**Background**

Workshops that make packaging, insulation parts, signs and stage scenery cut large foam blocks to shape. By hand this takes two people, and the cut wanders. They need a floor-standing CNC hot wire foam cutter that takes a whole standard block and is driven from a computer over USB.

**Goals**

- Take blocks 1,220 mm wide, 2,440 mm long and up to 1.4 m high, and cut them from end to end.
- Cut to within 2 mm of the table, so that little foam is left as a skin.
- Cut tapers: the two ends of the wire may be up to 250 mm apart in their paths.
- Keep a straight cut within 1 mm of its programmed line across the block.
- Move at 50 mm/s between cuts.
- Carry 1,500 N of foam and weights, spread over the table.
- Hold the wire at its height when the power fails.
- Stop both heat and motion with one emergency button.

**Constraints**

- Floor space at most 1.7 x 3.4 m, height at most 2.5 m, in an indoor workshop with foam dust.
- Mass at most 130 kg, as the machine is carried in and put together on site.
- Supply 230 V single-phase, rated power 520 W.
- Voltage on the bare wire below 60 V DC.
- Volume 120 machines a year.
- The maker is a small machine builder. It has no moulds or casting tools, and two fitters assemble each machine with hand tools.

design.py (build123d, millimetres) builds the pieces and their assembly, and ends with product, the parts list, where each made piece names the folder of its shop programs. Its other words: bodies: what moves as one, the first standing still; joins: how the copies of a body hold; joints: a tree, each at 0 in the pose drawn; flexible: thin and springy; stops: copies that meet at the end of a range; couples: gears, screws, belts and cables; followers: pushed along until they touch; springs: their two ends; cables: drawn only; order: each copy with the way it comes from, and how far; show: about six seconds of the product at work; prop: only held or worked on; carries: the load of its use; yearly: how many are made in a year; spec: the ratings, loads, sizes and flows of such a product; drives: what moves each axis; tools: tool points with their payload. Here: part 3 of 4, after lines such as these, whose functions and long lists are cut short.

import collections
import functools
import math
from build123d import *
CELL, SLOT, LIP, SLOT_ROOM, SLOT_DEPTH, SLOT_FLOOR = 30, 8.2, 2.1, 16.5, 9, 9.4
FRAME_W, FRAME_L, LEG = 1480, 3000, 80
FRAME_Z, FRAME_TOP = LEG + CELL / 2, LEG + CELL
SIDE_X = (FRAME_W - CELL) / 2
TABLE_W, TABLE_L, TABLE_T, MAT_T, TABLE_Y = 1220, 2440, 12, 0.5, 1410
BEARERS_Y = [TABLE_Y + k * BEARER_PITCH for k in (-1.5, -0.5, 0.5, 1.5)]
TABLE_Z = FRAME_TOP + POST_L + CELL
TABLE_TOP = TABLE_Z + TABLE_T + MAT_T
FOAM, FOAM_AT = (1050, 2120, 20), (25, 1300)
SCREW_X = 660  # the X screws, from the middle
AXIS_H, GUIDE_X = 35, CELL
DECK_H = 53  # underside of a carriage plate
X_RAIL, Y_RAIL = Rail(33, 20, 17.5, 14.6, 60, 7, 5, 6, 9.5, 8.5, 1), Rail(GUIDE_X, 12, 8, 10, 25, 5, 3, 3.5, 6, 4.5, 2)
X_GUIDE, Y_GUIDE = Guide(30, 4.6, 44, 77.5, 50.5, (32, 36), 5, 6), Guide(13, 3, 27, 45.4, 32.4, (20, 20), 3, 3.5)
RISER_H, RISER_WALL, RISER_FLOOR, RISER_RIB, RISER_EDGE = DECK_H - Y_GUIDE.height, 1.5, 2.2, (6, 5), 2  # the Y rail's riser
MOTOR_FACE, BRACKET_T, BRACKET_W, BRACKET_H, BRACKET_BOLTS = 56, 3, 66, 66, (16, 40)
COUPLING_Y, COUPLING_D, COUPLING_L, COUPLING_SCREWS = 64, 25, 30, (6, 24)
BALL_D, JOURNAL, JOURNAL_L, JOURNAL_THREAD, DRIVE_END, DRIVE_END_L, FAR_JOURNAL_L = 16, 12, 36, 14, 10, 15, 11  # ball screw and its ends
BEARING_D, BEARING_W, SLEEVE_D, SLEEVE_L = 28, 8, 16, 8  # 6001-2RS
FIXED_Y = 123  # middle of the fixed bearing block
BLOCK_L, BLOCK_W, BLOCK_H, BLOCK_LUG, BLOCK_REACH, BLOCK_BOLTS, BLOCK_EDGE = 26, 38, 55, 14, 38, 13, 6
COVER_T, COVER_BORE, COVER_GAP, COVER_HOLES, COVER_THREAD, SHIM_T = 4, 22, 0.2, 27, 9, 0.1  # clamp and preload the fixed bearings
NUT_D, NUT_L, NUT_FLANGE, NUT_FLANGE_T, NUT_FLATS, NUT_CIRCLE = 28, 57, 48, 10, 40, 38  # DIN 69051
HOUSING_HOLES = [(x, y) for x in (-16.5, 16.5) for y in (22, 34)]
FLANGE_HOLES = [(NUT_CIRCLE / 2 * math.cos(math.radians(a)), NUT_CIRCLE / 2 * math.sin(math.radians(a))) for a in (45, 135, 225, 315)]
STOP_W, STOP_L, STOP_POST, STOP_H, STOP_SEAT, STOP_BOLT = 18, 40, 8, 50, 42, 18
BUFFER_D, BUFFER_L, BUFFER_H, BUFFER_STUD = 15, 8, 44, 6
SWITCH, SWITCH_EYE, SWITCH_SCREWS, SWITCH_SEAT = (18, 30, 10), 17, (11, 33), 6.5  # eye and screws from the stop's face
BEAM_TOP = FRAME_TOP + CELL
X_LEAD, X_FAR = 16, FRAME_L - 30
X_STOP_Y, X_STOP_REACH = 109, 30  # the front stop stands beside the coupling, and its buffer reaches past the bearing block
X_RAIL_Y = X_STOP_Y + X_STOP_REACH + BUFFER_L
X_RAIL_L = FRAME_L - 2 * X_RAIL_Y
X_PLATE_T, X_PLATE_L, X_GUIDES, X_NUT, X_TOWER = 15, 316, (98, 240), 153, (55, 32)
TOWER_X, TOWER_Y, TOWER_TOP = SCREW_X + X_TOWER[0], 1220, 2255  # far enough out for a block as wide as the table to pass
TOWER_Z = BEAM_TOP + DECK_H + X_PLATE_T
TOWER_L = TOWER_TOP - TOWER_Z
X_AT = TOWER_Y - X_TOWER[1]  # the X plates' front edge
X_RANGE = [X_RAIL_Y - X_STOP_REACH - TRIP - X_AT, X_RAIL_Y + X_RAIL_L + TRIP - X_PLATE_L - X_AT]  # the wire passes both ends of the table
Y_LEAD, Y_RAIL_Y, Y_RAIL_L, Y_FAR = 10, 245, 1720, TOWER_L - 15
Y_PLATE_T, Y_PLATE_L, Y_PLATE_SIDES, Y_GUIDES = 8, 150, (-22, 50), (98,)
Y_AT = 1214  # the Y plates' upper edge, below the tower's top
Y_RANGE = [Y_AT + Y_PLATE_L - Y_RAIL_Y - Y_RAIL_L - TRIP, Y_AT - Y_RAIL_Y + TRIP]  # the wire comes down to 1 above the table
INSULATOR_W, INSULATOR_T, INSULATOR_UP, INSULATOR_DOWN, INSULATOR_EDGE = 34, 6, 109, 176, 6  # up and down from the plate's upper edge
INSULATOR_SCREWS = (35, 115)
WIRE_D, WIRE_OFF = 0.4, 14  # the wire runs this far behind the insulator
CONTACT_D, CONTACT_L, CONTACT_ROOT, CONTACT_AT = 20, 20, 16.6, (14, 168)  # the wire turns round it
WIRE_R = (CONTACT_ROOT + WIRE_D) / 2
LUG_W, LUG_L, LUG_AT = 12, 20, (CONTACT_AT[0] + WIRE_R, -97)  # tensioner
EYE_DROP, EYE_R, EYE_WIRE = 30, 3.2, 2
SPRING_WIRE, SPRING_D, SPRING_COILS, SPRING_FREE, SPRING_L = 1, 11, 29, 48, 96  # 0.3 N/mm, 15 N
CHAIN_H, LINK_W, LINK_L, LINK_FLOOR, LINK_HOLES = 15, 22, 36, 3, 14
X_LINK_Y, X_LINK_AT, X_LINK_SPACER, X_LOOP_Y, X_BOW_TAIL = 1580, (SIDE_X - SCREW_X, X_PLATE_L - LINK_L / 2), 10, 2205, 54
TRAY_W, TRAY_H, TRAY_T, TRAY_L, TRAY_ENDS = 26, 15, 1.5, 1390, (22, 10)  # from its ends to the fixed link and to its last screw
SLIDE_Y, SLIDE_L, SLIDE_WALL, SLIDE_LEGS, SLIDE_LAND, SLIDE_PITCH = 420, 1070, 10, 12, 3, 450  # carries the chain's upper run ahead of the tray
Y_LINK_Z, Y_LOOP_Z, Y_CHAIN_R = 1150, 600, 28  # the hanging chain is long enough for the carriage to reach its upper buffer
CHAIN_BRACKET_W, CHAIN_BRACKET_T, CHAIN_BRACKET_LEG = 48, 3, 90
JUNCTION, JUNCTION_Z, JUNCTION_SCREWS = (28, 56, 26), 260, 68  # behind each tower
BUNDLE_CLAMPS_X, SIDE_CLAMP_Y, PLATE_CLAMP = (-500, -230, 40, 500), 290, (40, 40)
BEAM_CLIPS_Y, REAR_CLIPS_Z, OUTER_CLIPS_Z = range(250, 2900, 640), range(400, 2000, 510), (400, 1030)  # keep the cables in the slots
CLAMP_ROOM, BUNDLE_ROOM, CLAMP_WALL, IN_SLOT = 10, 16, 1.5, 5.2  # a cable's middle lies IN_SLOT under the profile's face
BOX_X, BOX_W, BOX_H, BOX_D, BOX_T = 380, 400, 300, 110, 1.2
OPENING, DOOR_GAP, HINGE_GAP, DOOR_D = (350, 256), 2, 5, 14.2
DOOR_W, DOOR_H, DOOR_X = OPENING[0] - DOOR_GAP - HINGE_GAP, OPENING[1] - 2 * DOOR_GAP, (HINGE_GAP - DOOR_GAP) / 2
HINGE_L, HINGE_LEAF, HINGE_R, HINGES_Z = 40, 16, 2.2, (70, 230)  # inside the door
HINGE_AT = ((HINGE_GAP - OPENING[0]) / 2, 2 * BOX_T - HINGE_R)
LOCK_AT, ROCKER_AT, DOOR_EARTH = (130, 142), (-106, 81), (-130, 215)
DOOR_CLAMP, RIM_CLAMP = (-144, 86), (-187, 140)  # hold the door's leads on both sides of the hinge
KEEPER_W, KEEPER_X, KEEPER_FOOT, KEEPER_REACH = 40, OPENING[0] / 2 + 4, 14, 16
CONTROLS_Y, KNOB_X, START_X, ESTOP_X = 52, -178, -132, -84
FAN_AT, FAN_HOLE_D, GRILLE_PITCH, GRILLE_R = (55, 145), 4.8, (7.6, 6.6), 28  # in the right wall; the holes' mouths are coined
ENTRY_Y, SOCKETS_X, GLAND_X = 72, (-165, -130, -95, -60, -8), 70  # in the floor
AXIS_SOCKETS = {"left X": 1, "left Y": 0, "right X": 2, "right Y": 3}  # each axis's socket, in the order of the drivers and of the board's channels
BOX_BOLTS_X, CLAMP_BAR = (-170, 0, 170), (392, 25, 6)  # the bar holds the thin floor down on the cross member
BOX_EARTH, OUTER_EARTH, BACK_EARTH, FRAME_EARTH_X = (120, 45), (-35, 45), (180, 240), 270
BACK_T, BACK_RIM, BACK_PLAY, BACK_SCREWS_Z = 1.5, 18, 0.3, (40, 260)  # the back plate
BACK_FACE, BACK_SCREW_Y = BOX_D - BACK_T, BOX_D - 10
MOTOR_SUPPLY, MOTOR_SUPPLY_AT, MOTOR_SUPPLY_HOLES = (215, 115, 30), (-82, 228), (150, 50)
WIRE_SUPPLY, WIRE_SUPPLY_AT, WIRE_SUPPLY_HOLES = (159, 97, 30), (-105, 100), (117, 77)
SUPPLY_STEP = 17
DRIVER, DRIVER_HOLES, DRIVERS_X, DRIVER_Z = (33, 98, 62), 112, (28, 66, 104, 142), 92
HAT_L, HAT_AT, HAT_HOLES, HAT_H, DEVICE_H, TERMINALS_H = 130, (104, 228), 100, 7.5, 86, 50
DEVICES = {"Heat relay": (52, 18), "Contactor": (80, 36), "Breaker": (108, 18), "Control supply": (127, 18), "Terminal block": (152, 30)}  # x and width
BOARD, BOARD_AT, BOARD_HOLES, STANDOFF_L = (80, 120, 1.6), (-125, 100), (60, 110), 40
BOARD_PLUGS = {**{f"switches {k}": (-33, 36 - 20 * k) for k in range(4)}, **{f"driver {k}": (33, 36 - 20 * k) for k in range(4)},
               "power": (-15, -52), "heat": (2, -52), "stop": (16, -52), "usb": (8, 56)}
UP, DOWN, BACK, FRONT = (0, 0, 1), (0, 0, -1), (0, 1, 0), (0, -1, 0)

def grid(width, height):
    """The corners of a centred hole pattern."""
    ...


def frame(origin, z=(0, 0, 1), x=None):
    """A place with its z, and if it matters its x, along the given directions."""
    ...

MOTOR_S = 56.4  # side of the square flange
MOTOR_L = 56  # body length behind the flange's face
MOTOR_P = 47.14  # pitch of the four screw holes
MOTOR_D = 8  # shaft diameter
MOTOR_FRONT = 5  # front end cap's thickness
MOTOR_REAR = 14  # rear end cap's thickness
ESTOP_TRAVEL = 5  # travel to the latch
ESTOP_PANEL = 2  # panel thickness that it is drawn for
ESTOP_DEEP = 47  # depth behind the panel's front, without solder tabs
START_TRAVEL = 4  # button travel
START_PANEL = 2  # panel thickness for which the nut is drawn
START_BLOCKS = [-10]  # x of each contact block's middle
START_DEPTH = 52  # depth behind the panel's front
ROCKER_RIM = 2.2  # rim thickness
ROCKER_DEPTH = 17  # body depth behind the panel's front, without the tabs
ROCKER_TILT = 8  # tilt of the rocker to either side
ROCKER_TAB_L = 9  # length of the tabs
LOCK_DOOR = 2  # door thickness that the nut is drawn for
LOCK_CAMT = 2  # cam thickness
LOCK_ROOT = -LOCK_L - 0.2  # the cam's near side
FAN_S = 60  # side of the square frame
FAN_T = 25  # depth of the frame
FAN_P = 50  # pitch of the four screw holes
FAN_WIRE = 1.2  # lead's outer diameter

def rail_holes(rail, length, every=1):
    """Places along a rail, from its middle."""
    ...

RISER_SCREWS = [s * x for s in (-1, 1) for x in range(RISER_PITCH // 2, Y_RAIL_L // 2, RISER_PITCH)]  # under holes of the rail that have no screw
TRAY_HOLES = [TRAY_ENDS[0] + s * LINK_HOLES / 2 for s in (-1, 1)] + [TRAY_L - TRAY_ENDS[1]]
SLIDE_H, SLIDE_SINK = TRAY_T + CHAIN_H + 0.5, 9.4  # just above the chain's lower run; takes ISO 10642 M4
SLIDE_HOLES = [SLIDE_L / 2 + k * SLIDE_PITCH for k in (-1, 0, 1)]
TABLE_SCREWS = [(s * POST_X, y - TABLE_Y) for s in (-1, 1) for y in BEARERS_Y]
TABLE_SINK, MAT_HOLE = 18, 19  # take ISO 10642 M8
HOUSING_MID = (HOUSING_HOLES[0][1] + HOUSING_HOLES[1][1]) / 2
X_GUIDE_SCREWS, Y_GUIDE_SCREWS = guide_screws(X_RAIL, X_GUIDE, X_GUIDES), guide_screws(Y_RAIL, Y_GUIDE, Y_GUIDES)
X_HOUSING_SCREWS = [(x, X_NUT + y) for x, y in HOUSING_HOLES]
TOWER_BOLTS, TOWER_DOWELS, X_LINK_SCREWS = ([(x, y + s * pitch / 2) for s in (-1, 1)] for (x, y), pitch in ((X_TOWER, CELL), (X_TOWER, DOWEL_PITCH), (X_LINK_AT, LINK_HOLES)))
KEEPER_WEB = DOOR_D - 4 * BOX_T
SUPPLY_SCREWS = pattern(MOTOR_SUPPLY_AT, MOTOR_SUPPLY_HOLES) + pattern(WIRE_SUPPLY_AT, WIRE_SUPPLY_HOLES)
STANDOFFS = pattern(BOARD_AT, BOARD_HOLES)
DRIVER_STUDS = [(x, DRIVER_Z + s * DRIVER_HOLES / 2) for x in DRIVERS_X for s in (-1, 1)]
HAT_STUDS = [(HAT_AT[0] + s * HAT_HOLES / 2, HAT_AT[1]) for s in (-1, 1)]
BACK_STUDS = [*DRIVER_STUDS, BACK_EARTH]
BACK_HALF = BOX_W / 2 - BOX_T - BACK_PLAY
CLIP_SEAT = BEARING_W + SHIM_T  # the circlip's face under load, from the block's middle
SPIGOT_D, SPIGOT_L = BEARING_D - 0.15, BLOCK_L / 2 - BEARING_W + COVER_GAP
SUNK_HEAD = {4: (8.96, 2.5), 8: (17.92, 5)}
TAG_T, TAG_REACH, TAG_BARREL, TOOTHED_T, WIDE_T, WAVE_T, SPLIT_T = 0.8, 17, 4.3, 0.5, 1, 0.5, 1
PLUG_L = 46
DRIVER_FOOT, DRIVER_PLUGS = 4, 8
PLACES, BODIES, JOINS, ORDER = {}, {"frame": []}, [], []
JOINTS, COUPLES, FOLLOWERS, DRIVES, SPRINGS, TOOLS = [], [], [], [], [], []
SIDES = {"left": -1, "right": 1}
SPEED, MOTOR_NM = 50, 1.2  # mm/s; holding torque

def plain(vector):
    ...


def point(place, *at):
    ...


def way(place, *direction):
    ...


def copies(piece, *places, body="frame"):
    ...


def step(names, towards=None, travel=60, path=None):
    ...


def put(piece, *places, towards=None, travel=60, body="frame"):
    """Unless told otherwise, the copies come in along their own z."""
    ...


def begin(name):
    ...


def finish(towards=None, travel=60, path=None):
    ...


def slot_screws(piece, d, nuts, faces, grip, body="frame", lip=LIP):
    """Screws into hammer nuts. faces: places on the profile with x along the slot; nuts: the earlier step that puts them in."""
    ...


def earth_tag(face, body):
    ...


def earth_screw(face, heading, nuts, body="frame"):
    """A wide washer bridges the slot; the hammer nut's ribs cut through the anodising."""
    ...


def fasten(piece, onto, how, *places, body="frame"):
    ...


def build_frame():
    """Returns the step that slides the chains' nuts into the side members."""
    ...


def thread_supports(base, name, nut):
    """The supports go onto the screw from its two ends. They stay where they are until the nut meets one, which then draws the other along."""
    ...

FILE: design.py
def build_module(base, s, name, fixed, moving, rail_y, rail_l, far, lead, guides, at, leads, reach):
    """Guide, ball screw, bearings, stops and motor on one profile. guides, at: the places of the guide blocks and of the nut's flange."""
    kind, rotor = name[-1], name + " screw"
    rail, guide = (X_RAIL, X_GUIDE) if kind == "X" else (Y_RAIL, Y_GUIDE)
    motorward, farward, outward, seat = way(base, *FRONT), way(base, *BACK), way(base), DECK_H - guide.height

    def here(x, y, z=0, along=(0, 1, 0)):
        return base * frame((s * x, y, z), UP, along)

    def axial(y, towards=1):  # on the screw's axis, with y away from the profile
        return base * frame((0, y, AXIS_H), (0, towards, 0), (-towards, 0, 0))

    def stop(y, towards, nuts, post=0):
        place = base * Location((s * GUIDE_X, y + towards * (BUFFER_L + post), 0), 90 - 90 * towards)
        begin(f"{name} {'far' if towards > 0 else 'near'} stop")
        step(copies("Stop block", place, body=fixed))
        if post:
            put("Buffer post", place * frame((0, 0, BUFFER_H), FRONT), travel=20, body=fixed)
        put("Buffer", place * frame((0, -post, BUFFER_H), FRONT), travel=20, body=fixed)
        finish(outward)
        slot_screws("Block screw", 6, nuts, [place * frame((0, STOP_BOLT, 0), UP, BACK)], BLOCK_LUG, fixed)
        put("Limit switch", place * Pos(0, 0, STOP_SEAT), body=fixed)
        put("Switch screw", *[place * Pos(a * SWITCH_SCREWS[0] / 2, SWITCH_SCREWS[1], STOP_SEAT + SWITCH_SEAT) for a in (-1, 1)], body=fixed)

    def bearing(y):
        rings = copies("Bearing outer ring", axial(y), body=fixed) + copies("Bearing inner ring", axial(y), body=rotor)
        step(rings, farward, 25)

    def block_screws(y, nuts):
        slot_screws("Block screw", 6, nuts, [here(GUIDE_X, y + a * BLOCK_BOLTS / 2) for a in (-1, 1)], BLOCK_LUG, fixed)

    def slide_on(places):
        for y in places:
            put(f"{kind} guide block", here(rail.x, y, seat), towards=farward, travel=rail_y + rail_l - y + guide.length, body=moving)

    near_nuts = step([], motorward, rail_y + 20)
    middle = rail_y + rail_l / 2
    if kind == "Y":  # the riser's nuts are started on their screws, and slide into the slot with it
        begin(f"{name} riser")
        step(copies("Y riser", here(GUIDE_X, middle, 0, (0, -s, 0)), body=fixed))
        faces = [here(GUIDE_X, middle + y) for y in RISER_SCREWS]
        put("Cover screw", *[f * Pos(0, 0, RISER_FLOOR) for f in faces], body=fixed)
        put("Hammer nut M4", *[f * Pos(0, 0, -LIP) for f in faces], towards=way(base, *DOWN), travel=20, body=fixed)
        finish(farward, far - rail_y + 40)
    far_nuts = step([], farward, far - rail_y - rail_l + 40)
    put(f"{kind} rail", here(rail.x, middle, seat), body=fixed)
    put("Rail screw" if kind == "X" else "Small rail screw",
        *[here(rail.x, middle + y, seat + rail.height - rail.sink) for y in rail_holes(rail, rail_l, rail.every)], body=fixed)
    slide_on([y for y in guides if y < at])
    begin(f"{name} screw set")
    screw, nut = step(copies(f"{kind} ball screw", axial(FIXED_Y + BEARING_W), body=rotor) + copies(f"{kind} ball nut", axial(at), body=moving))
    put("Nut housing", axial(at), travel=far - at + 20, body=moving)
    put("Nut screw", *[axial(at - NUT_FLANGE_T, -1) * Pos(*h) for h in FLANGE_HOLES], body=moving)
    if kind == "X":
        thread_supports(base, name, nut)
    begin(f"{name} fixed bearing")  # the shim parts the outer rings by the pair's end float, and the lock nut clamps the inner ones solid
    step(copies("Bearing block", here(0, FIXED_Y, 0, (s, 0, 0)), body=fixed))
    put("Bore circlip", axial(FIXED_Y - CLIP_SEAT, -1), travel=20, body=fixed)
    bearing(FIXED_Y - CLIP_SEAT)
    put("Bearing shim", axial(FIXED_Y - SHIM_T), travel=25, body=fixed)
    bearing(FIXED_Y)
    cover = axial(FIXED_Y + BEARING_W + SPIGOT_L)
    put("Bearing cover", cover, travel=20, body=fixed)
    put("Bearing screw, thread lock", *[cover * Pos(*h, COVER_T) for h in grid(COVER_HOLES, COVER_HOLES)], travel=20, body=fixed)
    finish(motorward, 70)
    put("Bearing sleeve", axial(FIXED_Y - CLIP_SEAT, -1), body=rotor)
    put("Bearing nut, thread lock", axial(FIXED_Y - CLIP_SEAT - SLEEVE_L, -1), body=rotor)
    finish(outward, 80)
    block_screws(FIXED_Y, near_nuts)
    slide_on([y for y in guides if y > at])
    stop(rail_y + rail_l, 1, far_nuts)
    put("Bearing block", here(0, far, 0, (s, 0, 0)), towards=farward, body=fixed)
    block_screws(far, far_nuts)
    bearing(far - BEARING_W / 2)
    put("Shaft circlip", axial(far + BEARING_W / 2 + 0.05), travel=20, body=rotor)
    put("Coupling", axial(COUPLING_Y), towards=motorward, body=rotor)
    put("Motor bracket", base, towards=motorward, travel=80, body=fixed)
    slot_screws("Bracket screw, thread lock", 6, near_nuts, [here(0, y) for y in BRACKET_BOLTS], BRACKET_T, fixed)
    motor = base * frame((0, MOTOR_FACE, AXIS_H), BACK, (0, 0, -s * leads))
    parts = [copies(piece, motor, body=fixed)[0] for piece in ("Motor stator", "Motor caps", "Motor leads")] + copies("Motor shaft", axial(MOTOR_FACE), body=rotor)
    step(parts, motorward, 90)
    put("Motor screw", *[axial(MOTOR_FACE - MOTOR_FRONT, -1) * Pos(*h) for h in grid(MOTOR_P, MOTOR_P)], travel=70, body=fixed)
    put("Motor nut", *[axial(MOTOR_FACE + BRACKET_T) * Pos(*h) for h in grid(MOTOR_P, MOTOR_P)], travel=15, body=fixed)
    put("Set screw, thread lock", *[here(0, COUPLING_Y + y, AXIS_H + d / 2 - 0.5 + 8) for y, d in zip(COUPLING_SCREWS, (MOTOR_D, DRIVE_END))], body=rotor)
    stop(rail_y, -1, near_nuts, X_STOP_REACH if kind == "X" else 0)

    axis = BACK if kind == "X" else UP
    thrust = round(2 * math.pi * MOTOR_NM * 0.9 / lead * 1000, -1)  # the screw passes 90%; half the holding torque is used
    # The wire's springs let the two sides differ by about 300 at most, though each has the whole range here
    JOINTS.append({"name": name, "type": "slide", "on": fixed, "moves": moving, "at": point(here(rail.x, guides[0], DECK_H)), "axis": axis, "range": reach})
    JOINTS.append({"name": rotor, "type": "hinge", "on": fixed, "moves": rotor, "at": point(axial(FIXED_Y)), "axis": axis})
    COUPLES.append({"follows": rotor, "drive": name, "ratio": -360 / lead, "between": [screw, nut], "unit": True})
    DRIVES.append({"joint": name, "by": [parts[0], parts[-1]], "rated": thrust / 2, "peak": thrust, "speed": SPEED})


def of_side(piece, s):
    return f"{piece}-{1 + (s > 0)}"


def plate_place(base, s, at, t):
    """A carriage plate; the left ones are turned over."""
    return base * frame((0, at, DECK_H + (s < 0) * t), (0, 0, s), (s, 0, 0))


def on_plate(base, s, at, spots, lift):
    return [base * Pos(s * x, at + y, DECK_H + lift) for x, y in spots]


# The right wire carriage, with its joints at 0
Y_FACE_X, Y_SCREW_Y, Y_TOP = TOWER_X - CELL / 2, TOWER_Y - CELL / 2, TOWER_TOP - Y_AT
INSULATOR_X, INSULATOR_Y = Y_FACE_X - DECK_H - Y_PLATE_T / 2, Y_SCREW_Y + Y_PLATE_SIDES[1]
WIRE_Y = INSULATOR_Y + INSULATOR_T + WIRE_OFF
CONTACT_X, CONTACT_Z = INSULATOR_X + CONTACT_AT[0], Y_TOP - CONTACT_AT[1]
SPRING_X, LUG_Z = INSULATOR_X + LUG_AT[0], Y_TOP - LUG_AT[1]
SPRING_TOP = LUG_Z - EYE_DROP - EYE_R + (EYE_WIRE + SPRING_WIRE) / 2 + 0.1  # its hooks lie in the two eyes
WIRE_EYE_Z = SPRING_TOP - SPRING_L - 0.6
Y_FIXED_Y = TOWER_Y - CELL - CHAIN_H / 2  # the hanging chain's two strands
Y_MOVING_Y, Y_MOVING_Z = Y_FIXED_Y - 2 * Y_CHAIN_R, Y_TOP - HOUSING_MID
X_LINK_TOP, TRAY_TOP = BEAM_TOP + DECK_H - X_LINK_SPACER, FRAME_TOP + TRAY_T
X_CHAIN_R = (X_LINK_TOP - TRAY_TOP - CHAIN_H) / 2


def link_screws(link, piece, body):
    return put(piece, *[link * Pos(a * LINK_HOLES / 2, 0, LINK_FLOOR) for a in (-1, 1)], body=body)


def slot_link(face, nuts, body, lift=0):
    put("Chain end link", face * Pos(0, 0, lift), body=body)
    slot_screws("Link screw", 4, nuts, [face * Pos(a * LINK_HOLES / 2, 0, 0) for a in (-1, 1)], LINK_FLOOR + lift, body)


def roll_chain(name, fixed, place, ratio, reach, **joint):
    """A chain's bend rolls along at half the speed of its moving end."""
    bow = name + " chain"
    put(f"{name[-1]} chain bow", place, towards=UP if ratio > 0 else FRONT, body=bow)
    JOINTS.append({"name": bow, "on": fixed, "moves": bow, "range": sorted(end * ratio for end in reach), **joint})
    COUPLES.append({"follows": bow, "drive": name, "ratio": ratio, "cable": True})

def build_wire_carriage(base, s, side):
    body, inward = f"{side} carriage", (-s, 0, 0)
    put("Y plate", plate_place(base, s, Y_AT, Y_PLATE_T), towards=inward, body=body)
    put("Split washer", *on_plate(base, s, Y_AT, Y_GUIDE_SCREWS, Y_PLATE_T), body=body)
    put("Small guide screw", *on_plate(base, s, Y_AT, Y_GUIDE_SCREWS, Y_PLATE_T + SPLIT_T), body=body)
    put("Plate screw", *on_plate(base, s, Y_AT, HOUSING_HOLES[2:], Y_PLATE_T), body=body)
    begin(f"{side} chain bracket")
    step(copies("Chain bracket", base * frame((s * HOUSING_HOLES[0][0], Y_AT + HOUSING_MID, DECK_H + Y_PLATE_T + CHAIN_BRACKET_T), DOWN, (-s, 0, 0)), body=body))
    link = frame((s * TOWER_X, Y_MOVING_Y - CHAIN_H / 2, Y_MOVING_Z), BACK, UP)
    put("Chain end link", link, body=body)
    link_screws(link, "Link screw", body)
    put("Nut M4", *[link * frame((a * LINK_HOLES / 2, 0, -CHAIN_BRACKET_T), DOWN) for a in (-1, 1)], body=body)
    finish(inward, 100)
    put("Plate screw", *on_plate(base, s, Y_AT, HOUSING_HOLES[:2], Y_PLATE_T + CHAIN_BRACKET_T), body=body)
    fasten("Cable clamp", of_side("Y plate", s), "glue", on_plate(base, s, Y_AT, [PLATE_CLAMP], Y_PLATE_T)[0] * Rot(0, 0, 90), body=body)

    def behind(x, z, lift=0):
        return frame((s * x, INSULATOR_Y + INSULATOR_T + lift, z), BACK)

    begin(f"{side} wire holder")
    step(copies("Insulator", frame((s * INSULATOR_X, INSULATOR_Y + (s < 0) * INSULATOR_T, Y_TOP), (0, s, 0), (s, 0, 0)), body=body))
    contact = put("Contact rod", behind(CONTACT_X, CONTACT_Z), body=body)
    holding, tag = frame((s * CONTACT_X, INSULATOR_Y, CONTACT_Z), FRONT), behind(CONTACT_X, CONTACT_Z, CONTACT_L) * Rot(0, 0, -90)
    put("Wave washer", holding, body=body)
    put("Contact screw", holding * Pos(0, 0, WAVE_T), body=body)
    put("Heater terminal", tag, body=body)  # lies on the rod's free end under a screw of its own, so no contact pressure passes through the laminate
    put("Wave washer", tag * Pos(0, 0, TAG_T), body=body)
    put("Terminal screw", tag * Pos(0, 0, TAG_T + WAVE_T), body=body)
    put("Spring lug", behind(SPRING_X, LUG_Z), body=body)
    put("Lug screw", frame((s * SPRING_X, INSULATOR_Y, LUG_Z), FRONT), body=body)
    begin(f"{side} eye bolt")
    step(copies("Eye bolt", Pos(s * SPRING_X, WIRE_Y, LUG_Z - EYE_DROP), body=body))
    put("Nut M4", Pos(s * SPRING_X, WIRE_Y, LUG_Z - LUG_W / 2 - 3.2), body=body)  # locks the setting
    finish(DOWN)
    put("Tension nut", Pos(s * SPRING_X, WIRE_Y, LUG_Z + LUG_W / 2), body=body)
    spring = put("Wire spring", Location((s * SPRING_X, WIRE_Y, SPRING_TOP - SPRING_L), 90), towards=DOWN, travel=10, body=body)
    put("Wire eye", frame((s * SPRING_X, WIRE_Y - TAG_BARREL / 2, WIRE_EYE_Z), BACK, DOWN), towards=DOWN, travel=10, body=body)  # hooked on last, with the wire
    finish(BACK)
    put("Plate screw", *[behind(INSULATOR_X, Y_TOP - y) for y in INSULATOR_SCREWS], body=body)
    SPRINGS.append({"copy": spring[0], "from": [body, [s * SPRING_X, WIRE_Y, SPRING_TOP - SPRING_L]], "to": [body, [s * SPRING_X, WIRE_Y, SPRING_TOP]]})
    TOOLS.append({"on": contact[0], "at": [s * CONTACT_X, WIRE_Y, CONTACT_Z - WIRE_R], "payload_kg": 1.5})  # the wire's pull, which is level and no weight


def build_side(side, s, chain_nuts):
    tower = f"{side} tower"
    beam = Pos(s * SCREW_X, 0, BEAM_TOP)
    channel = frame((s * SIDE_X, X_LINK_Y - TRAY_ENDS[0], FRAME_TOP), UP, BACK)
    put("Chain tray", channel)
    slot_link(channel * Pos(TRAY_ENDS[0], 0, 0), chain_nuts, "frame", TRAY_T)
    slot_screws("Cover screw", 4, chain_nuts, [channel * Pos(TRAY_HOLES[-1], 0, 0)], TRAY_T)
    trough = frame((s * SIDE_X, SLIDE_Y, FRAME_TOP), UP, BACK)
    put("Chain slide", trough)
    slot_screws("Slide screw", 4, chain_nuts, [trough * Pos(x, 0, 0) for x in SLIDE_HOLES], SLIDE_H - (SLIDE_SINK - SUNK_HEAD[4][0]) / 2)
    build_module(beam, s, f"{side} X", "frame", tower, X_RAIL_Y, X_RAIL_L, X_FAR, X_LEAD, [X_AT + y for y in X_GUIDES], X_AT + X_NUT, -1, X_RANGE)
    for y, out in ((0, FRONT), (FRAME_L, BACK)):
        cap = put("End cap", frame((s * (SCREW_X + CELL / 2), y, FRAME_TOP + CELL / 2), out))
        JOINS.append([cap[0], of_side("Side beam", s), "press"])
    fasten("Slot clip", of_side("Side beam", s), "snap", *[frame((s * (SCREW_X - CELL / 2), y, FRAME_TOP + CELL / 2), (-s, 0, 0)) for y in BEAM_CLIPS_Y])
    fasten("Cable clamp", of_side("Side member", -s), "glue", frame((s * SIDE_X, SIDE_CLAMP_Y, FRAME_TOP), UP, BACK))
    begin(tower)
    step(copies("Tower", frame((s * TOWER_X, TOWER_Y, TOWER_Z + TOWER_L / 2), (1, 0, 0), UP), body=tower))
    nuts = step([], DOWN, TOWER_L / 2)
    face = frame((s * Y_FACE_X, Y_SCREW_Y, TOWER_TOP), (-s, 0, 0), (0, s, 0))
    slot_link(frame((s * TOWER_X, TOWER_Y - CELL, Y_LINK_Z), FRONT, UP), nuts, tower)
    earth_screw(frame((s * (TOWER_X + CELL / 2), TOWER_Y - CELL / 2, JUNCTION_Z), (s, 0, 0), UP), -90 * s, nuts, tower)
    build_module(face, s, f"{side} Y", tower, f"{side} carriage", Y_RAIL_Y, Y_RAIL_L, Y_FAR, Y_LEAD, [Y_AT + y for y in Y_GUIDES], Y_AT, 1, Y_RANGE)
    fasten("Tower cap", of_side("Tower", s), "press", frame((s * TOWER_X, TOWER_Y, TOWER_TOP), UP, BACK), body=tower)
    build_wire_carriage(face, s, side)
    begin(f"{side} X plate")
    step(copies("X plate", plate_place(beam, s, X_AT, X_PLATE_T), body=tower))
    press_in("Dowel", of_side("X plate", s), *on_plate(beam, s, X_AT, TOWER_DOWELS, 0), towards=UP, body=tower)
    finish(DOWN)
    put("Tower bolt", *[beam * frame((s * x, X_AT + y, DECK_H), DOWN) for x, y in TOWER_BOLTS], body=tower)
    link = frame((s * SIDE_X, X_AT + X_LINK_AT[1], X_LINK_TOP), DOWN, BACK)
    put("Link spacer", *[link * Pos(a * LINK_HOLES / 2, 0, -X_LINK_SPACER) for a in (-1, 1)], body=tower)
    put("Chain end link", link, body=tower)
    link_screws(link, "Long link screw", tower)
    finish(UP, 100)
    put("Guide screw", *on_plate(beam, s, X_AT, X_GUIDE_SCREWS, X_PLATE_T), travel=30, body=tower)
    put("Housing screw", *on_plate(beam, s, X_AT, X_HOUSING_SCREWS, X_PLATE_T), travel=30, body=tower)
    lying = frame((s * SIDE_X, X_LOOP_Y, (TRAY_TOP + X_LINK_TOP) / 2), (1, 0, 0), BACK)
    roll_chain(f"{side} X", "frame", lying, 0.5, X_RANGE, type="slide", at=point(lying), axis=BACK, lifts_off=True)  # rests in the tray, but is fast to its links
    hanging = frame((s * TOWER_X, Y_FIXED_Y - Y_CHAIN_R, Y_LOOP_Z), (s, 0, 0), DOWN)
    roll_chain(f"{side} Y", tower, hanging, -0.5, Y_RANGE, type="cord", at=[s * TOWER_X, Y_FIXED_Y, Y_LINK_Z - LINK_L / 2], axis=DOWN)
    box = frame((s * TOWER_X, TOWER_Y + CELL, JUNCTION_Z), BACK)
    put("Junction box", box, body=tower)
    slot_screws("Junction screw", 4, nuts, [box * frame((0, a * JUNCTION_SCREWS / 2, 0), UP, BACK) for a in (-1, 1)], 3, tower)
    fasten("Slot clip", of_side("Tower", s), "snap", *[frame((s * TOWER_X, TOWER_Y + CELL, z), BACK, UP) for z in REAR_CLIPS_Z], body=tower)
    fasten("Slot clip", of_side("Tower", s), "snap", *[frame((s * (TOWER_X + CELL / 2), TOWER_Y + CELL / 2, z), (s, 0, 0), UP) for z in OUTER_CLIPS_Z], body=tower)


BOX = Pos(BOX_X, 0, FRAME_TOP)


def in_box(x, y, z, towards=UP, along=None):
    return BOX * frame((x, y, z), towards, along)


def on_back(x, z, lift=0):
    return in_box(x, BACK_FACE - lift, z, FRONT)


def press_in(piece, sheet, *places, towards, body="frame"):
    JOINS.extend([name, sheet, "press"] for name in put(piece, *places, towards=towards, travel=20, body=body))


EARTH_STACK = TAG_T + TOOTHED_T + 3.2  # a ring tag with its washer and nut


def earth_stud(place, body="frame", sheet=BOX_T):
    earth_tag(place * Pos(0, 0, sheet), body)
    put("Nut M4", place * Pos(0, 0, sheet + TAG_T + TOOTHED_T), travel=20, body=body)


def build_control_box():
    begin("control box")
    step(copies("Control box", in_box(0, 0, BOX_H / 2, BACK)))
    floor_stud, door_stud = in_box(*BOX_EARTH, 0, UP, (1, 0, 0)), in_box(DOOR_EARTH[0], 0, DOOR_EARTH[1], BACK, DOWN)
    outer_stud, back_stud = in_box(*OUTER_EARTH, BOX_T, DOWN, (-1, 0, 0)), in_box(BACK_EARTH[0], BOX_D, BACK_EARTH[1], FRONT, UP)
    press_in("Stud", "Control box-1", floor_stud, towards=DOWN)
    press_in("Stud", "Control box-1", outer_stud, towards=UP)
    begin("door")  # hinges and keeper are spot-welded before the coat, and the studs are masked; the order lists the coated pieces
    step(copies("Door", in_box(DOOR_X, 0, BOX_H / 2, BACK), body="door"))
    press_in("Stud", "Door-1", door_stud, towards=FRONT, body="door")
    for z in HINGES_Z:
        leaves = step(copies("Hinge fixed leaf", in_box(*HINGE_AT, z)) + copies("Hinge door leaf", in_box(*HINGE_AT, z), body="door"), BACK)
        JOINS.extend([[leaves[0], "Control box-1", "weld"], [leaves[1], "Door-1", "weld"]])
    finish(BACK, BOX_D + 20)
    put("Door keeper", in_box(KEEPER_X, DOOR_D - BOX_T, LOCK_AT[1], (1, 0, 0), FRONT) * Location((KEEPER_WEB, 0, 0), 180), towards=BACK, travel=BOX_D)
    JOINS.append(["Door keeper-1", "Control box-1", "weld"])
    earth_stud(floor_stud)
    earth_stud(outer_stud)
    earth_stud(door_stud, "door")
    earth_stud(floor_stud * Location((0, 0, EARTH_STACK), 180))  # the towers' tag, under a nut of its own
    for (x, z), along, sheet, body in ((DOOR_CLAMP, (1, 0, 0), "Door-1", "door"), (RIM_CLAMP, UP, "Control box-1", "frame")):
        fasten("Cable clamp", sheet, "glue", in_box(x, BOX_T, z, BACK, along), body=body)
    lock = in_box(LOCK_AT[0], 0, LOCK_AT[1], FRONT)
    step(copies("Lock barrel", lock, body="door") + copies("Lock plug", lock, body="lock cam"), FRONT)
    put("Lock nut ring", lock * Pos(0, 0, LOCK_DOOR - BOX_T), towards=BACK, body="door")
    put("Lock cam", lock, towards=BACK, body="lock cam")
    put("Cover screw", lock * frame((0, 0, LOCK_ROOT - LOCK_CAMT), DOWN), body="lock cam")
    rocker = in_box(ROCKER_AT[0], 0, ROCKER_AT[1], FRONT, UP)
    step(copies("Mains switch housing", rocker, body="door") + copies("Mains switch rocker", rocker, body="mains rocker"), FRONT)
    JOINS.append(["Mains switch housing-1", "Door-1", "snap"])
    for name, x, fixed, moving, panel, travel in (("Emergency stop", ESTOP_X, "body", "head", ESTOP_PANEL, ESTOP_TRAVEL), ("Start button", START_X, "barrel", "cap", START_PANEL, START_TRAVEL)):
        place, body = in_box(x, CONTROLS_Y, BOX_H), name.lower()
        unit = step(copies(f"{name} {fixed}", place) + copies(f"{name} {moving}", place, body=body), UP)
        put(f"{name} nut", place * Pos(0, 0, panel - BOX_T), towards=DOWN)
        put(f"{name} contacts", place, towards=DOWN)
        # The mushroom latches until it is twisted, the start button springs back: both inside the unit
        JOINTS.append({"name": body, "type": "slide", "on": "frame", "moves": body, "at": point(place), "axis": DOWN, "range": [0, travel], "holds_by": unit})
    pot = in_box(KNOB_X, CONTROLS_Y, BOX_H - BOX_T, UP, (-1, 0, 0))
    step(copies("Heat potentiometer", pot) + copies("Potentiometer shaft", pot, body="heat knob"), DOWN)
    put("Potentiometer nut", pot * Pos(0, 0, BOX_T))
    put("Heat knob", pot, body="heat knob")
    JOINS.append(["Heat knob-1", "Potentiometer shaft-1", "press"])
    for x, kind in zip(SOCKETS_X, ("Tower", "Motor", "Motor", "Tower", "USB")):
        place = in_box(x, ENTRY_Y, BOX_T, DOWN)
        put(f"{kind} socket", place, towards=UP, travel=30)
        put("Socket nut", place * Pos(0, 0, BOX_T))
        put(f"{kind} plug", place)
    put("Gland", in_box(GLAND_X, ENTRY_Y, 0, DOWN))
    put("Gland nut", in_box(GLAND_X, ENTRY_Y, BOX_T))
    fan = in_box(BOX_W / 2 - BOX_T - FAN_T, *FAN_AT, (1, 0, 0), BACK)
    step(copies("Fan frame", fan) + copies("Fan rotor", fan, body="fan") + copies("Fan leads", fan), BACK, BOX_D)
    put("Fan screw", *[fan * Pos(a, b, FAN_T + BOX_T) for a, b in grid(FAN_P, FAN_P)])
    finish(UP, 120)
    step(copies("Clamp bar", in_box(0, CELL / 2, BOX_T)), path=[[0, 0, 14], [0, BOX_D + 10, 0]])
    put("Beam washer", *[in_box(x, CELL / 2, SLOT_DEPTH - CELL, DOWN) for x in BOX_BOLTS_X])
    put("Beam bolt", *[in_box(x, CELL / 2, SLOT_DEPTH - CELL - 1.6, DOWN) for x in BOX_BOLTS_X])

    begin("back plate")
    step(copies("Back plate", in_box(0, BOX_D, BOX_H / 2, FRONT)))
    press_in("Stud", "Back plate-1", *[on_back(x, z, -BACK_T) for x, z in BACK_STUDS], towards=BACK)
    press_in("Short stud", "Back plate-1", *[on_back(x, z, -BACK_T) for x, z in HAT_STUDS], towards=BACK)  # their tips stay below the rail's face
    earth_stud(back_stud, sheet=BACK_T)
    for s in SIDES.values():
        press_in("Clinch nut M4", "Back plate-1", *[in_box(s * (BACK_HALF - BACK_T), BACK_SCREW_Y, z, (-s, 0, 0)) for z in BACK_SCREWS_Z], towards=(-s, 0, 0))
    put("Top-hat rail", on_back(*HAT_AT))
    put("Nut M4", *[on_back(x, z, 1) for x, z in HAT_STUDS])
    for piece, (x, _) in reversed(DEVICES.items()):
        JOINS.append([put(piece, on_back(x, HAT_AT[1]))[0], "Top-hat rail-1", "snap"])
    put("Step driver", *[on_back(x, DRIVER_Z) for x in DRIVERS_X])
    put("Nut M4", *[on_back(x, z, DRIVER_FOOT) for x, z in DRIVER_STUDS], travel=80)
    put("Motor supply", on_back(*MOTOR_SUPPLY_AT))
    put("Wire supply", on_back(*WIRE_SUPPLY_AT))
    put("Supply screw, thread lock", *[in_box(x, BOX_D, z, BACK) for x, z in SUPPLY_SCREWS])
    put("Standoff", *[on_back(x, z) for x, z in STANDOFFS])
    put("Board screw", *[in_box(x, BOX_D, z, BACK) for x, z in STANDOFFS])
    put("Control board", on_back(*BOARD_AT, STANDOFF_L))
    put("Board screw", *[on_back(x, z, STANDOFF_L + BOARD[2]) for x, z in STANDOFFS])
    finish(BACK, BOX_D)
    for s in SIDES.values():
        put("Cover screw", *[in_box(s * BOX_W / 2, BACK_SCREW_Y, z, (s, 0, 0)) for z in BACK_SCREWS_Z])

    JOINTS.extend([
        {"name": "door", "type": "hinge", "on": "frame", "moves": "door", "at": point(BOX, *HINGE_AT, BOX_H / 2), "axis": DOWN, "range": [0, 170], "after": {"lock": 90}, "holds_by": "hand"},
        {"name": "lock", "type": "hinge", "on": "door", "moves": "lock cam", "at": point(lock), "axis": FRONT, "range": [0, 90], "holds_by": ["Lock barrel-1", "Lock plug-1"]},
        {"name": "mains", "type": "hinge", "on": "door", "moves": "mains rocker", "at": point(rocker, 0, 0, ROCKER_RIM / 2), "axis": way(rocker, *BACK), "range": [0, 2 * ROCKER_TILT],
         "holds_by": ["Mains switch housing-1", "Mains switch rocker-1"]},
        {"name": "fan", "type": "hinge", "on": "frame", "moves": "fan", "at": point(fan), "axis": way(fan)},
        {"name": "heat", "type": "hinge", "on": "frame", "moves": "heat knob", "at": point(pot), "axis": DOWN, "range": [-150, 150], "holds_by": ["Heat potentiometer-1", "Potentiometer shaft-1"]}])


def build_table():
    put("Table bearer", *[Pos(0, y, TABLE_Z - CELL / 2) for y in BEARERS_Y], travel=30)
    put("Table board", Pos(0, TABLE_Y, TABLE_Z), travel=30)
    put("Table screw", *[Pos(x, TABLE_Y + y, TABLE_Z + TABLE_T - (TABLE_SINK - SUNK_HEAD[8][0]) / 2) for x, y in TABLE_SCREWS], travel=80)
    put("Table mat", Pos(0, TABLE_Y, TABLE_Z + TABLE_T), travel=30)
    JOINS.append(["Table mat-1", "Table board-1", "glue"])


frame_nuts = build_frame()
build_control_box()
build_table()
for side_name, side_sign in SIDES.items():
    build_side(side_name, side_sign, frame_nuts)
put("Foam sheet", Pos(*FOAM_AT, TABLE_TOP), travel=30)
JOINS.append(["Foam sheet-1", "Table mat-1", "rests"])


# ======== Cables
# Mains, 230 V 3 A, live and neutral: cord, terminal block, 6 A breaker, rocker switch; then the control supply and the contactor.
# Earth: from the terminal block to both large supplies and to studs on back plate and box; from there to the door, the frame and, through their sockets, the towers.
# 24 V 0.6 A, control supply: board, fan, and the contactor's coil through the emergency stop and the start button, which a third pole bridges.
# 36 V 9.7 A, motor supply, behind the contactor: four step drivers of 4.2 A, one for each 2.8 A motor.
# 0 to 36 V 4.2 A, isolated and current-limited wire supply, behind the contactor and the heat relay, set by the knob: left heater lead, contact rod, wire, contact rod, right heater lead.
# At full knob the wire takes 3.2 A and 114 W.
# 5 V 0.5 A, converter on the board: controller, and step and direction to each driver.
# Each X motor and its two limit switches share an 8-pin plug. Each Y motor, its two switches, a heater lead and the tower's earth share a 12-pin plug.
# They pass the lying chain as six fine-stranded single cores and a thin switch cable, which it bends at 8 diameters or more.
# On the board, the 24 V inlet (JST VH), the heat relay (XH) and the stop input (PH) take plugs of three series, so that no lead fits another's socket.
# The eight switches and the contactor's fourth pole end at the board's inputs. The emergency stop drops the contactor, and so the motors and the wire.

CABLES = []
BLACK, GREY, RED, BROWN, BLUE, EARTH = "black rubber", "grey plastic", "red plastic", "brown plastic", "blue plastic", "green plastic"
MAINS_PLANE, LOW_PLANE, CORE_D = 17, 28, 2.5  # behind the door, the mains wires lie in front of the low-voltage ones


def cable(d, colour, *runs, radius=None):
    """runs: (body, corner, corner, ...), end to end. Each corner is rounded; a fourth number is its own radius."""
    corners = [(run[0], Vector(*p[:3]), (*p, radius or 3.2 * d)[3]) for run in runs for p in run[1:]]
    legs = [(b[1] - a[1]).normalized() for a, b in zip(corners, corners[1:])]
    through = [[corners[0][0], plain(corners[0][1]), plain(legs[0])]]
    for (body, at, bend), before, after in zip(corners[1:], legs, legs[1:]):
        back = bend * math.tan(math.radians(before.get_angle(after)) / 2)
        for spot, direction in ((at - before * back, before), (at + after * back, after)):
            if (spot - Vector(*through[-1][1])).length > 0.01:
                through.append([body, plain(spot), plain(direction)])
    CABLES.append({"d": d, "finish": colour, "through": through + [[corners[-1][0], plain(corners[-1][1]), plain(legs[-1])]]})


TOWER_CORES = [(3.5, GREY, 0, 0)] + [(d, colour, 3, 60 * k) for k, (d, colour) in enumerate([(2.4, RED), (2, BLACK), (2, BLACK), (2.4, EARTH), (2, BLACK), (2, BLACK)])]


def bundle(cores, *runs, radius):
    """Cores side by side along one way. cores: (diameter, colour, distance from the middle, angle)."""
    corners = [(run[0], Vector(*p[:3]), (*p, radius)[3]) for run in runs for p in run[1:]]
    legs = [(b[1] - a[1]).normalized() for a, b in zip(corners, corners[1:])]
    for d, colour, apart, angle in cores:
        aside, course = Plane((0, 0, 0), z_dir=legs[0]).x_dir.rotate(Axis((0, 0, 0), legs[0]), angle) * apart, []
        for (body, at, bend), before, after in zip(corners, [legs[0], *legs], [*legs, legs[-1]]):
            halving, inward = before + after, after - before * before.dot(after)
            course.append((body, (*(at + aside - before * (aside.dot(halving) / before.dot(halving))), bend - (aside.dot(inward.normalized()) if inward.length > 1e-6 else 0))))
            aside -= halving * (aside.dot(after) / after.dot(halving))
        cable(d, colour, *course)


def boxed(*points):
    return [point(BOX, *p) for p in points]


def box_wire(d, colour, start, end, level=LOW_PLANE):
    """From terminal to terminal, each (place, way out), through the free plane behind the door."""
    def out_to_plane(at, out):
        stub = Vector(*at) + Vector(*out) * 3.6 * d
        return [at, (at[0], level, at[2])] if out == FRONT else [at, tuple(stub), (stub.X, level, stub.Z)]
    a, b = out_to_plane(*start), out_to_plane(*end)
    square = min(abs(a[-1][0] - b[-1][0]), abs(a[-1][2] - b[-1][2])) > 6.5 * d
    cable(d, colour, ("frame", *boxed(*a, *[(b[-1][0], level, a[-1][2])] * square, *b[::-1])))


def device_end(name, up, across=0, behind=0):
    return (DEVICES[name][0] + across, ENTRY_Y + behind, HAT_AT[1] + up * (TERMINALS_H if name == "Terminal block" else DEVICE_H) / 2), (0, 0, up)


def supply_end(at, size, k):
    return (at[0] + size[0] / 2 - 8, BACK_FACE - SUPPLY_STEP, at[1] + 9.5 * k), FRONT


def driver_end(k, along):
    return (DRIVERS_X[k] + 5, BACK_FACE - DRIVER[2] - DRIVER_PLUGS, DRIVER_Z + along), FRONT


def board_end(name):
    return (BOARD_AT[0] + BOARD_PLUGS[name][0], BACK_FACE - STANDOFF_L - BOARD[2], BOARD_AT[1] + BOARD_PLUGS[name][1]), FRONT


def socket_end(k, across=0, behind=0):
    return (SOCKETS_X[k] + across, ENTRY_Y + behind, BOX_T + 11), UP


def wire_mains(motor_end, heat_end):
    block, breaker, contactor = (functools.partial(device_end, name) for name in ("Terminal block", "Breaker", "Contactor"))
    for colour, a, b in [
            (BROWN, block(1, -9), breaker(1, -4.5)), (BLUE, block(1, 0), breaker(1, 4.5)),
            (BROWN, contactor(1, -13.5), device_end("Control supply", 1, -4.5)), (BLUE, contactor(1, -4.5), device_end("Control supply", 1, 4.5)),
            (BROWN, contactor(-1, -13.5), motor_end(4.5)), (BLUE, contactor(-1, -4.5), motor_end(3.5)),
            (BROWN, contactor(-1, -13.5), device_end("Heat relay", 1, 4.5)), (BROWN, device_end("Heat relay", 1, -4.5), heat_end(4.5)), (BLUE, contactor(-1, -4.5), heat_end(3.5)),
            (EARTH, block(1, 9), motor_end(2.5)), (EARTH, block(1, 9), heat_end(2.5))]:
        box_wire(CORE_D, colour, a, b, MAINS_PLANE + CORE_D * (BROWN, BLUE, EARTH).index(colour))
    inlet, gland = block(-1, 0)[0], BOX_X + GLAND_X
    cable(7, BLACK, ("frame", (FRAME_W / 2 + 14, -8, 3.6), (660, -8, 3.6), (gland + 50, ENTRY_Y, 3.6), (gland, ENTRY_Y, 35),  # goes on to the wall plug
                     *boxed((GLAND_X, ENTRY_Y, 30), (165, ENTRY_Y, 30), (165, ENTRY_Y, 160), (inlet[0], ENTRY_Y, 185), inlet)))

    earth, lift = block(-1, 9)[0], TAG_BARREL / 2
    floor_tag, back_tag = (BOX_EARTH[0] + TAG_REACH, BOX_EARTH[1], BOX_T + lift), (BACK_EARTH[0], BACK_FACE - lift, BACK_EARTH[1] + TAG_REACH)
    cable(CORE_D, EARTH, ("frame", *boxed(floor_tag, (186, *floor_tag[1:]), (186, 20, 24), (186, 20, 192), (earth[0], ENTRY_Y, 192), earth)))
    cable(CORE_D, EARTH, ("frame", *boxed(back_tag, (*back_tag[:2], 274), (back_tag[0], ENTRY_Y, 274), (earth[0], ENTRY_Y, 274), block(1, 9)[0])))
    (x, y, z), on_frame = point(BOX, OUTER_EARTH[0] - TAG_REACH, OUTER_EARTH[1], -lift), (FRAME_EARTH_X + TAG_REACH, CELL + WIDE_T + lift, FRAME_Z)
    cable(CORE_D, EARTH, ("frame", (x, y, z), (x - 8, y, z), (on_frame[0] + 8, *on_frame[1:]), on_frame))
    towers_tag = (BOX_EARTH[0] - TAG_REACH, BOX_EARTH[1], BOX_T + EARTH_STACK + lift)
    for side, lane in zip(SIDES, (24, 21)):  # from each tower socket's earth pin, behind the other leads and under the drivers
        (x, y, z), _ = socket_end(AXIS_SOCKETS[f"{side} Y"], behind=5)
        cable(CORE_D, EARTH, ("frame", *boxed((x, y, z), (x, y, lane), (10, y, lane), (towers_tag[0] - 20, *towers_tag[1:]), towers_tag)))

    def across_hinge(aside, lift):  # the door's leads cross the hinge in slack loops, between two clamps
        y, z, x = BOX_T + CLAMP_WALL + CLAMP_ROOM / 2 + lift, DOOR_CLAMP[1] + aside, RIM_CLAMP[0] + aside
        return [(DOOR_CLAMP[0], y, z), (DOOR_CLAMP[0] - 18, y, z)], [(x, 30 + lift, z + 4), (x, y, RIM_CLAMP[1] - 20), (x, y, RIM_CLAMP[1])]

    for colour, s, tab, lift, end in ((BROWN, -1, 10, -3, breaker(-1, -4.5)), (BLUE, 1, 10, -3, breaker(-1, 4.5)), (BROWN, -1, 0, 0, contactor(1, -13.5)), (BLUE, 1, 0, 0, contactor(1, -4.5))):
        (x, z), (on_door, on_box), end = (ROCKER_AT[0] + 5.5 * s, ROCKER_AT[1] + tab), across_hinge(3.5 * s, lift), end[0]
        y, top = MAINS_PLANE + CORE_D * (s > 0), 165 + lift
        lane = [(end[0], y, top), (end[0], ENTRY_Y, top)] if tab else [(34, y, top), (34, y, 290), (end[0], y, 290), (end[0], ENTRY_Y, 290)]
        cable(CORE_D, colour, ("door", *boxed((x, ROCKER_DEPTH + ROCKER_TAB_L, z), (x, 40, z), (-132, 40, on_door[0][2]), (-132, *on_door[0][1:]), *on_door)),
              ("frame", *boxed(*on_box, (*on_box[-1][:2], top), (-150, y, top), *lane, end)))
    (x, y, z), (on_door, on_box) = (DOOR_EARTH[0], BOX_T + TAG_BARREL / 2, DOOR_EARTH[1] - TAG_REACH), across_hinge(0, 3.5)
    cable(CORE_D, EARTH, ("door", *boxed((x, y, z), (x, y, z - 30), (x, *on_door[0][1:]), *on_door)),
          ("frame", *boxed(*on_box, (*on_box[-1][:2], 156), (-160, 18, 156), (-160, 22, 16), (100, 26, 16), (160, 36, 16), (160, *floor_tag[1:]), floor_tag)))


def wire_low_voltage(motor_end, heat_end):
    contactor, plus, minus = functools.partial(device_end, "Contactor"), device_end("Control supply", -1, -4.5), device_end("Control supply", -1, 4.5)
    estop = [((ESTOP_X, CONTROLS_Y + a * 14, BOX_H - ESTOP_DEEP), DOWN) for a in (-1, 1)]
    start = [((START_X + START_BLOCKS[0], CONTROLS_Y + a * 14, BOX_H - START_DEPTH), DOWN) for a in (-1, 1)]
    for d, colour, a, b in [
            (2, RED, plus, estop[1]), (2, RED, start[1], contactor(-1, 4.5)), (2, RED, contactor(-1, 4.5), contactor(1, 13.5, 12)), (2, BLACK, contactor(-1, 13.5, 12), minus),  # stop circuit
            (3, GREY, device_end("Control supply", -1), board_end("power")),
            (2.5, GREY, board_end("heat"), device_end("Heat relay", -1)),
            (2.5, GREY, board_end("stop"), contactor(-1, 13.5)),
            (2.5, RED, heat_end(-2.5), socket_end(AXIS_SOCKETS["left Y"], 4)), (2.5, BLACK, heat_end(-3.5), socket_end(AXIS_SOCKETS["right Y"], 4)),
            (2.5, GREY, ((KNOB_X, CONTROLS_Y + 15, BOX_H - BOX_T - 3.8), DOWN), heat_end(-0.5))]:
        box_wire(d, colour, a, b)
    for k, socket in enumerate(AXIS_SOCKETS.values()):
        box_wire(2, RED, motor_end(-1.5 - k // 2), driver_end(k, -10))
        box_wire(2, BLACK, motor_end(-3.5 - k // 2), driver_end(k, -15), LOW_PLANE + 2)
        box_wire(3, GREY, board_end(f"driver {k}"), driver_end(k, 28))
        box_wire(4, BLACK, socket_end(socket), driver_end(k, -34), 25)
        box_wire(2.5, GREY, socket_end(socket, -4), board_end(f"switches {k}"), 31 + 3 * k)
    (a, _), (b, _), hold = estop[0], start[0], contactor(1, 4.5)[0]
    cable(2, RED, ("frame", *boxed(a, (*a[:2], 236), (*b[:2], 236), b)))
    cable(2, RED, ("frame", *boxed(a, (*a[:2], 226), (30, a[1], 226), (30, a[1], 284), (hold[0], a[1], 284), (*hold[:2], 284), hold)))  # holding contact
    x, y, z = BOX_W / 2 - BOX_T - FAN_T + 0.6, FAN_AT[0], FAN_AT[1] - FAN_S / 2 - 12
    for colour, aside, (end, _) in ((RED, -FAN_WIRE / 2, plus), (BLACK, FAN_WIRE / 2, minus)):  # the fan's two leads
        cable(FAN_WIRE, colour, ("frame", *boxed((x, y + aside, z), (x, y + aside, 90), (166, 35 + aside, 90), (166, 42 + aside, 176), (end[0], ENTRY_Y, 176), end)))
    (x, y, z), usb = board_end("usb")[0], socket_end(4)[0]
    cable(4.5, GREY, ("frame", *boxed(usb, (*usb[:2], 36), (-20, y - 2.5, 70), (-20, y - 2.5, 185), (x, y - 2.5, 185), (x, y - 2.5, z))))
    cable(4.5, "light grey plastic", ("frame", (FRAME_W / 2 + 10, -6, 2.3), (620, -60, 2.3), (490, -30, 2.3), (BOX_X + usb[0], ENTRY_Y, 30),  # goes on to the computer
                                      point(BOX, *usb[:2], BOX_T - PLUG_L)), radius=22)

def wire_one_side(side, s):
    tower, carriage = f"{side} tower", f"{side} carriage"
    motor_plug, tower_plug = (BOX_X + SOCKETS_X[AXIS_SOCKETS[f"{side} {axis}"]] for axis in "XY")
    plug_z, lead_y, lead_x = FRAME_TOP + BOX_T - PLUG_L, MOTOR_FACE - MOTOR_L + 0.6 * MOTOR_REAR, MOTOR_S / 2 + 12
    switch_h, tail = STOP_SEAT + SWITCH[2] / 2, BUFFER_L + STOP_POST + 1 + SWITCH[1]

    def run(body, *points):
        return (body, *[(s * x, *rest) for x, *rest in points])

    def from_plug(x, dy, *lane):  # down from the plug, and along behind the cross member
        return ("frame", (x, ENTRY_Y + dy, plug_z), (x, ENTRY_Y + dy, 39), (x + s * 45, ENTRY_Y + dy, 39), (x + s * 80, *lane))

    axis_z, rail_x, near, gap_x = BEAM_TOP + AXIS_H, SCREW_X + GUIDE_X, X_RAIL_Y - X_STOP_REACH - tail, SIDE_X - CELL / 2 - 2
    cable(6, BLACK, from_plug(motor_plug, -3, 43.5, 99), run("frame", (598, 43.5, 99), (598, 43.5, 140), (598, lead_y, axis_z), (SCREW_X - lead_x, lead_y, axis_z)))
    cable(3, BLACK, from_plug(motor_plug - 2, 3, 42.5, 89), run("frame", (632, 42.5, 89), (gap_x, near - 9, 89), (gap_x, near - 9, BEAM_TOP + switch_h),
                                                           (rail_x, near - 9, BEAM_TOP + switch_h), (rail_x, near, BEAM_TOP + switch_h)), radius=9)
    far, slot_x, slot_z = X_RAIL_Y + X_RAIL_L + tail, SCREW_X - CELL / 2 + IN_SLOT, FRAME_TOP + CELL / 2
    cable(3, BLACK, from_plug(motor_plug + 2, 3, 45.5, 93), run("frame", (625, 45.5, 93), (635, 120, slot_z), (slot_x, 170, slot_z), (slot_x, far - 50, slot_z), (636, far - 14, slot_z), (636, far + 12, BEAM_TOP + 4),
                                                           (rail_x, far + 12, BEAM_TOP + 4), (rail_x, far + 12, BEAM_TOP + switch_h), (rail_x, far, BEAM_TOP + switch_h)))

    low, high, link_y, clamped = TRAY_TOP + CHAIN_H / 2, X_LINK_TOP - CHAIN_H / 2, X_AT + X_LINK_AT[1], FRAME_TOP + CLAMP_WALL + 4.2
    back_y, junction_x = TOWER_Y + CELL + JUNCTION[2] / 2, TOWER_X + JUNCTION[0] / 2
    loop = run(f"{side} X chain", *[(SIDE_X, X_LOOP_Y + X_CHAIN_R, z, X_CHAIN_R) for z in (low, high)])
    for body, y, z, end in (("frame", X_LINK_Y, low, X_LOOP_Y - X_BOW_TAIL), (tower, link_y, high, X_LOOP_Y)):
        cable(CHAIN_H, "black plastic", run(body, (SIDE_X, y + LINK_L / 2, z)), run(loop[0], (SIDE_X, end, z)))
    cross_y, beside, lying, slide_end = X_RAIL_Y - 5.5, SIDE_X - SLIDE_LEGS / 2 - 4.5, FRAME_TOP + 4.3, SLIDE_Y + SLIDE_L  # over the beam ahead of the rail, then along the slide's legs
    bundle(TOWER_CORES, from_plug(tower_plug, 0, 36, 91.5),
           run("frame", (560, 36, 91.5), (620, cross_y, 91.5), (620, cross_y, BEAM_TOP + 5), (SIDE_X, cross_y, BEAM_TOP + 5), (SIDE_X, SIDE_CLAMP_Y - 50, clamped),
               (SIDE_X, SIDE_CLAMP_Y + 30, clamped), (beside, SLIDE_Y - 20, lying), (beside, slide_end + 8, lying), (SIDE_X, X_LINK_Y - 35, low)),
           loop, run(tower, (SIDE_X, link_y - 45, high), (SIDE_X, link_y - 110, JUNCTION_Z - 14), (TOWER_X, back_y + 60, JUNCTION_Z - 14), (TOWER_X, TOWER_Y + CELL + JUNCTION[2], JUNCTION_Z - 14)), radius=15)

    # Up the tower's slots from the junction box
    top, slot_y, switch_x, rail_y = JUNCTION_Z + JUNCTION[1] / 2, TOWER_Y + CELL - IN_SLOT, Y_FACE_X - switch_h, Y_SCREW_Y + GUIDE_X
    motor_x, motor_z = Y_FACE_X - AXIS_H, TOWER_TOP - lead_y
    cable(5, BLACK, run(tower, *[(TOWER_X + 1, y, z) for y, z in ((back_y, top), (back_y, top + 25), (slot_y, top + 70), (slot_y, TOWER_TOP - 125), (slot_y + 24, TOWER_TOP - 75))],
                        (motor_x, slot_y + 24, motor_z), (motor_x, Y_SCREW_Y + lead_x, motor_z)))
    upper, lower = TOWER_TOP - Y_RAIL_Y + tail, TOWER_TOP - Y_RAIL_Y - Y_RAIL_L - tail
    cable(3, BLACK, run(tower, *[(TOWER_X - 2.5, y, z) for y, z in ((back_y, top), (back_y, top + 25), (slot_y, top + 70), (slot_y, upper - 60), (slot_y + 12, upper - 20))],
                        (Y_FACE_X - 10, slot_y + 12, upper + 14), (Y_FACE_X - 10, rail_y, upper + 14), (switch_x, rail_y, upper + 14), (switch_x, rail_y, upper)))
    cable(3, BLACK, run(tower, (TOWER_X - JUNCTION[0] / 2, back_y, JUNCTION_Z - 14), (Y_FACE_X - 11, back_y, JUNCTION_Z - 14), (Y_FACE_X - 11, back_y, lower - 22), (switch_x, rail_y, lower - 22), (switch_x, rail_y, lower)))

    # The hanging chain and the heater lead in it
    out_x, link_top = TOWER_X + CELL / 2, Y_LINK_Z + LINK_L / 2
    loop = run(f"{side} Y chain", *[(TOWER_X, y, Y_LOOP_Z - Y_CHAIN_R, Y_CHAIN_R) for y in (Y_FIXED_Y, Y_MOVING_Y)])
    for body, y, z in ((tower, Y_FIXED_Y, Y_LINK_Z), (carriage, Y_MOVING_Y, Y_MOVING_Z)):
        cable(CHAIN_H, "black plastic", run(body, (TOWER_X, y, z - LINK_L / 2)), run(loop[0], (TOWER_X, y, Y_LOOP_Z)))
    down_x, tag_y, clamp_y = INSULATOR_X - Y_PLATE_T / 2 - CLAMP_WALL - 4, INSULATOR_Y + INSULATOR_T + CONTACT_L + TAG_BARREL / 2, Y_SCREW_Y + PLATE_CLAMP[0]
    cable(3, RED, run(tower, (junction_x, back_y, JUNCTION_Z + 14), (out_x + 11, back_y, JUNCTION_Z + 14), (out_x + 11, rail_y, JUNCTION_Z + 30), (out_x - IN_SLOT, rail_y, JUNCTION_Z + 70), (out_x - IN_SLOT, rail_y, link_top - 50),
                      (out_x + 5, rail_y, link_top - 10), (out_x + 5, Y_FIXED_Y, link_top + 16), (TOWER_X, Y_FIXED_Y, link_top + 16)),
          loop, run(carriage, (TOWER_X, Y_MOVING_Y, Y_TOP + 6), (down_x, Y_MOVING_Y, Y_TOP + 6), (down_x, clamp_y, Y_TOP + 6), (down_x, clamp_y, Y_TOP - 70),
                    (down_x, tag_y, CONTACT_Z + 70), (CONTACT_X, tag_y, CONTACT_Z + 40), (CONTACT_X, tag_y, CONTACT_Z + TAG_REACH)))
    earth_x, earth_y = out_x + WIDE_T + TAG_BARREL / 2, TOWER_Y - CELL / 2 + TAG_REACH
    cable(CORE_D, EARTH, run(tower, *[(x, y, JUNCTION_Z) for x, y in ((junction_x, back_y), (out_x + 12, back_y), (out_x + 12, earth_y + 20), (earth_x, earth_y + 7), (earth_x, earth_y))]))


supply_ends = functools.partial(supply_end, MOTOR_SUPPLY_AT, MOTOR_SUPPLY), functools.partial(supply_end, WIRE_SUPPLY_AT, WIRE_SUPPLY)
wire_mains(*supply_ends)
wire_low_voltage(*supply_ends)
for side_name, side_sign in SIDES.items():
    wire_one_side(side_name, side_sign)
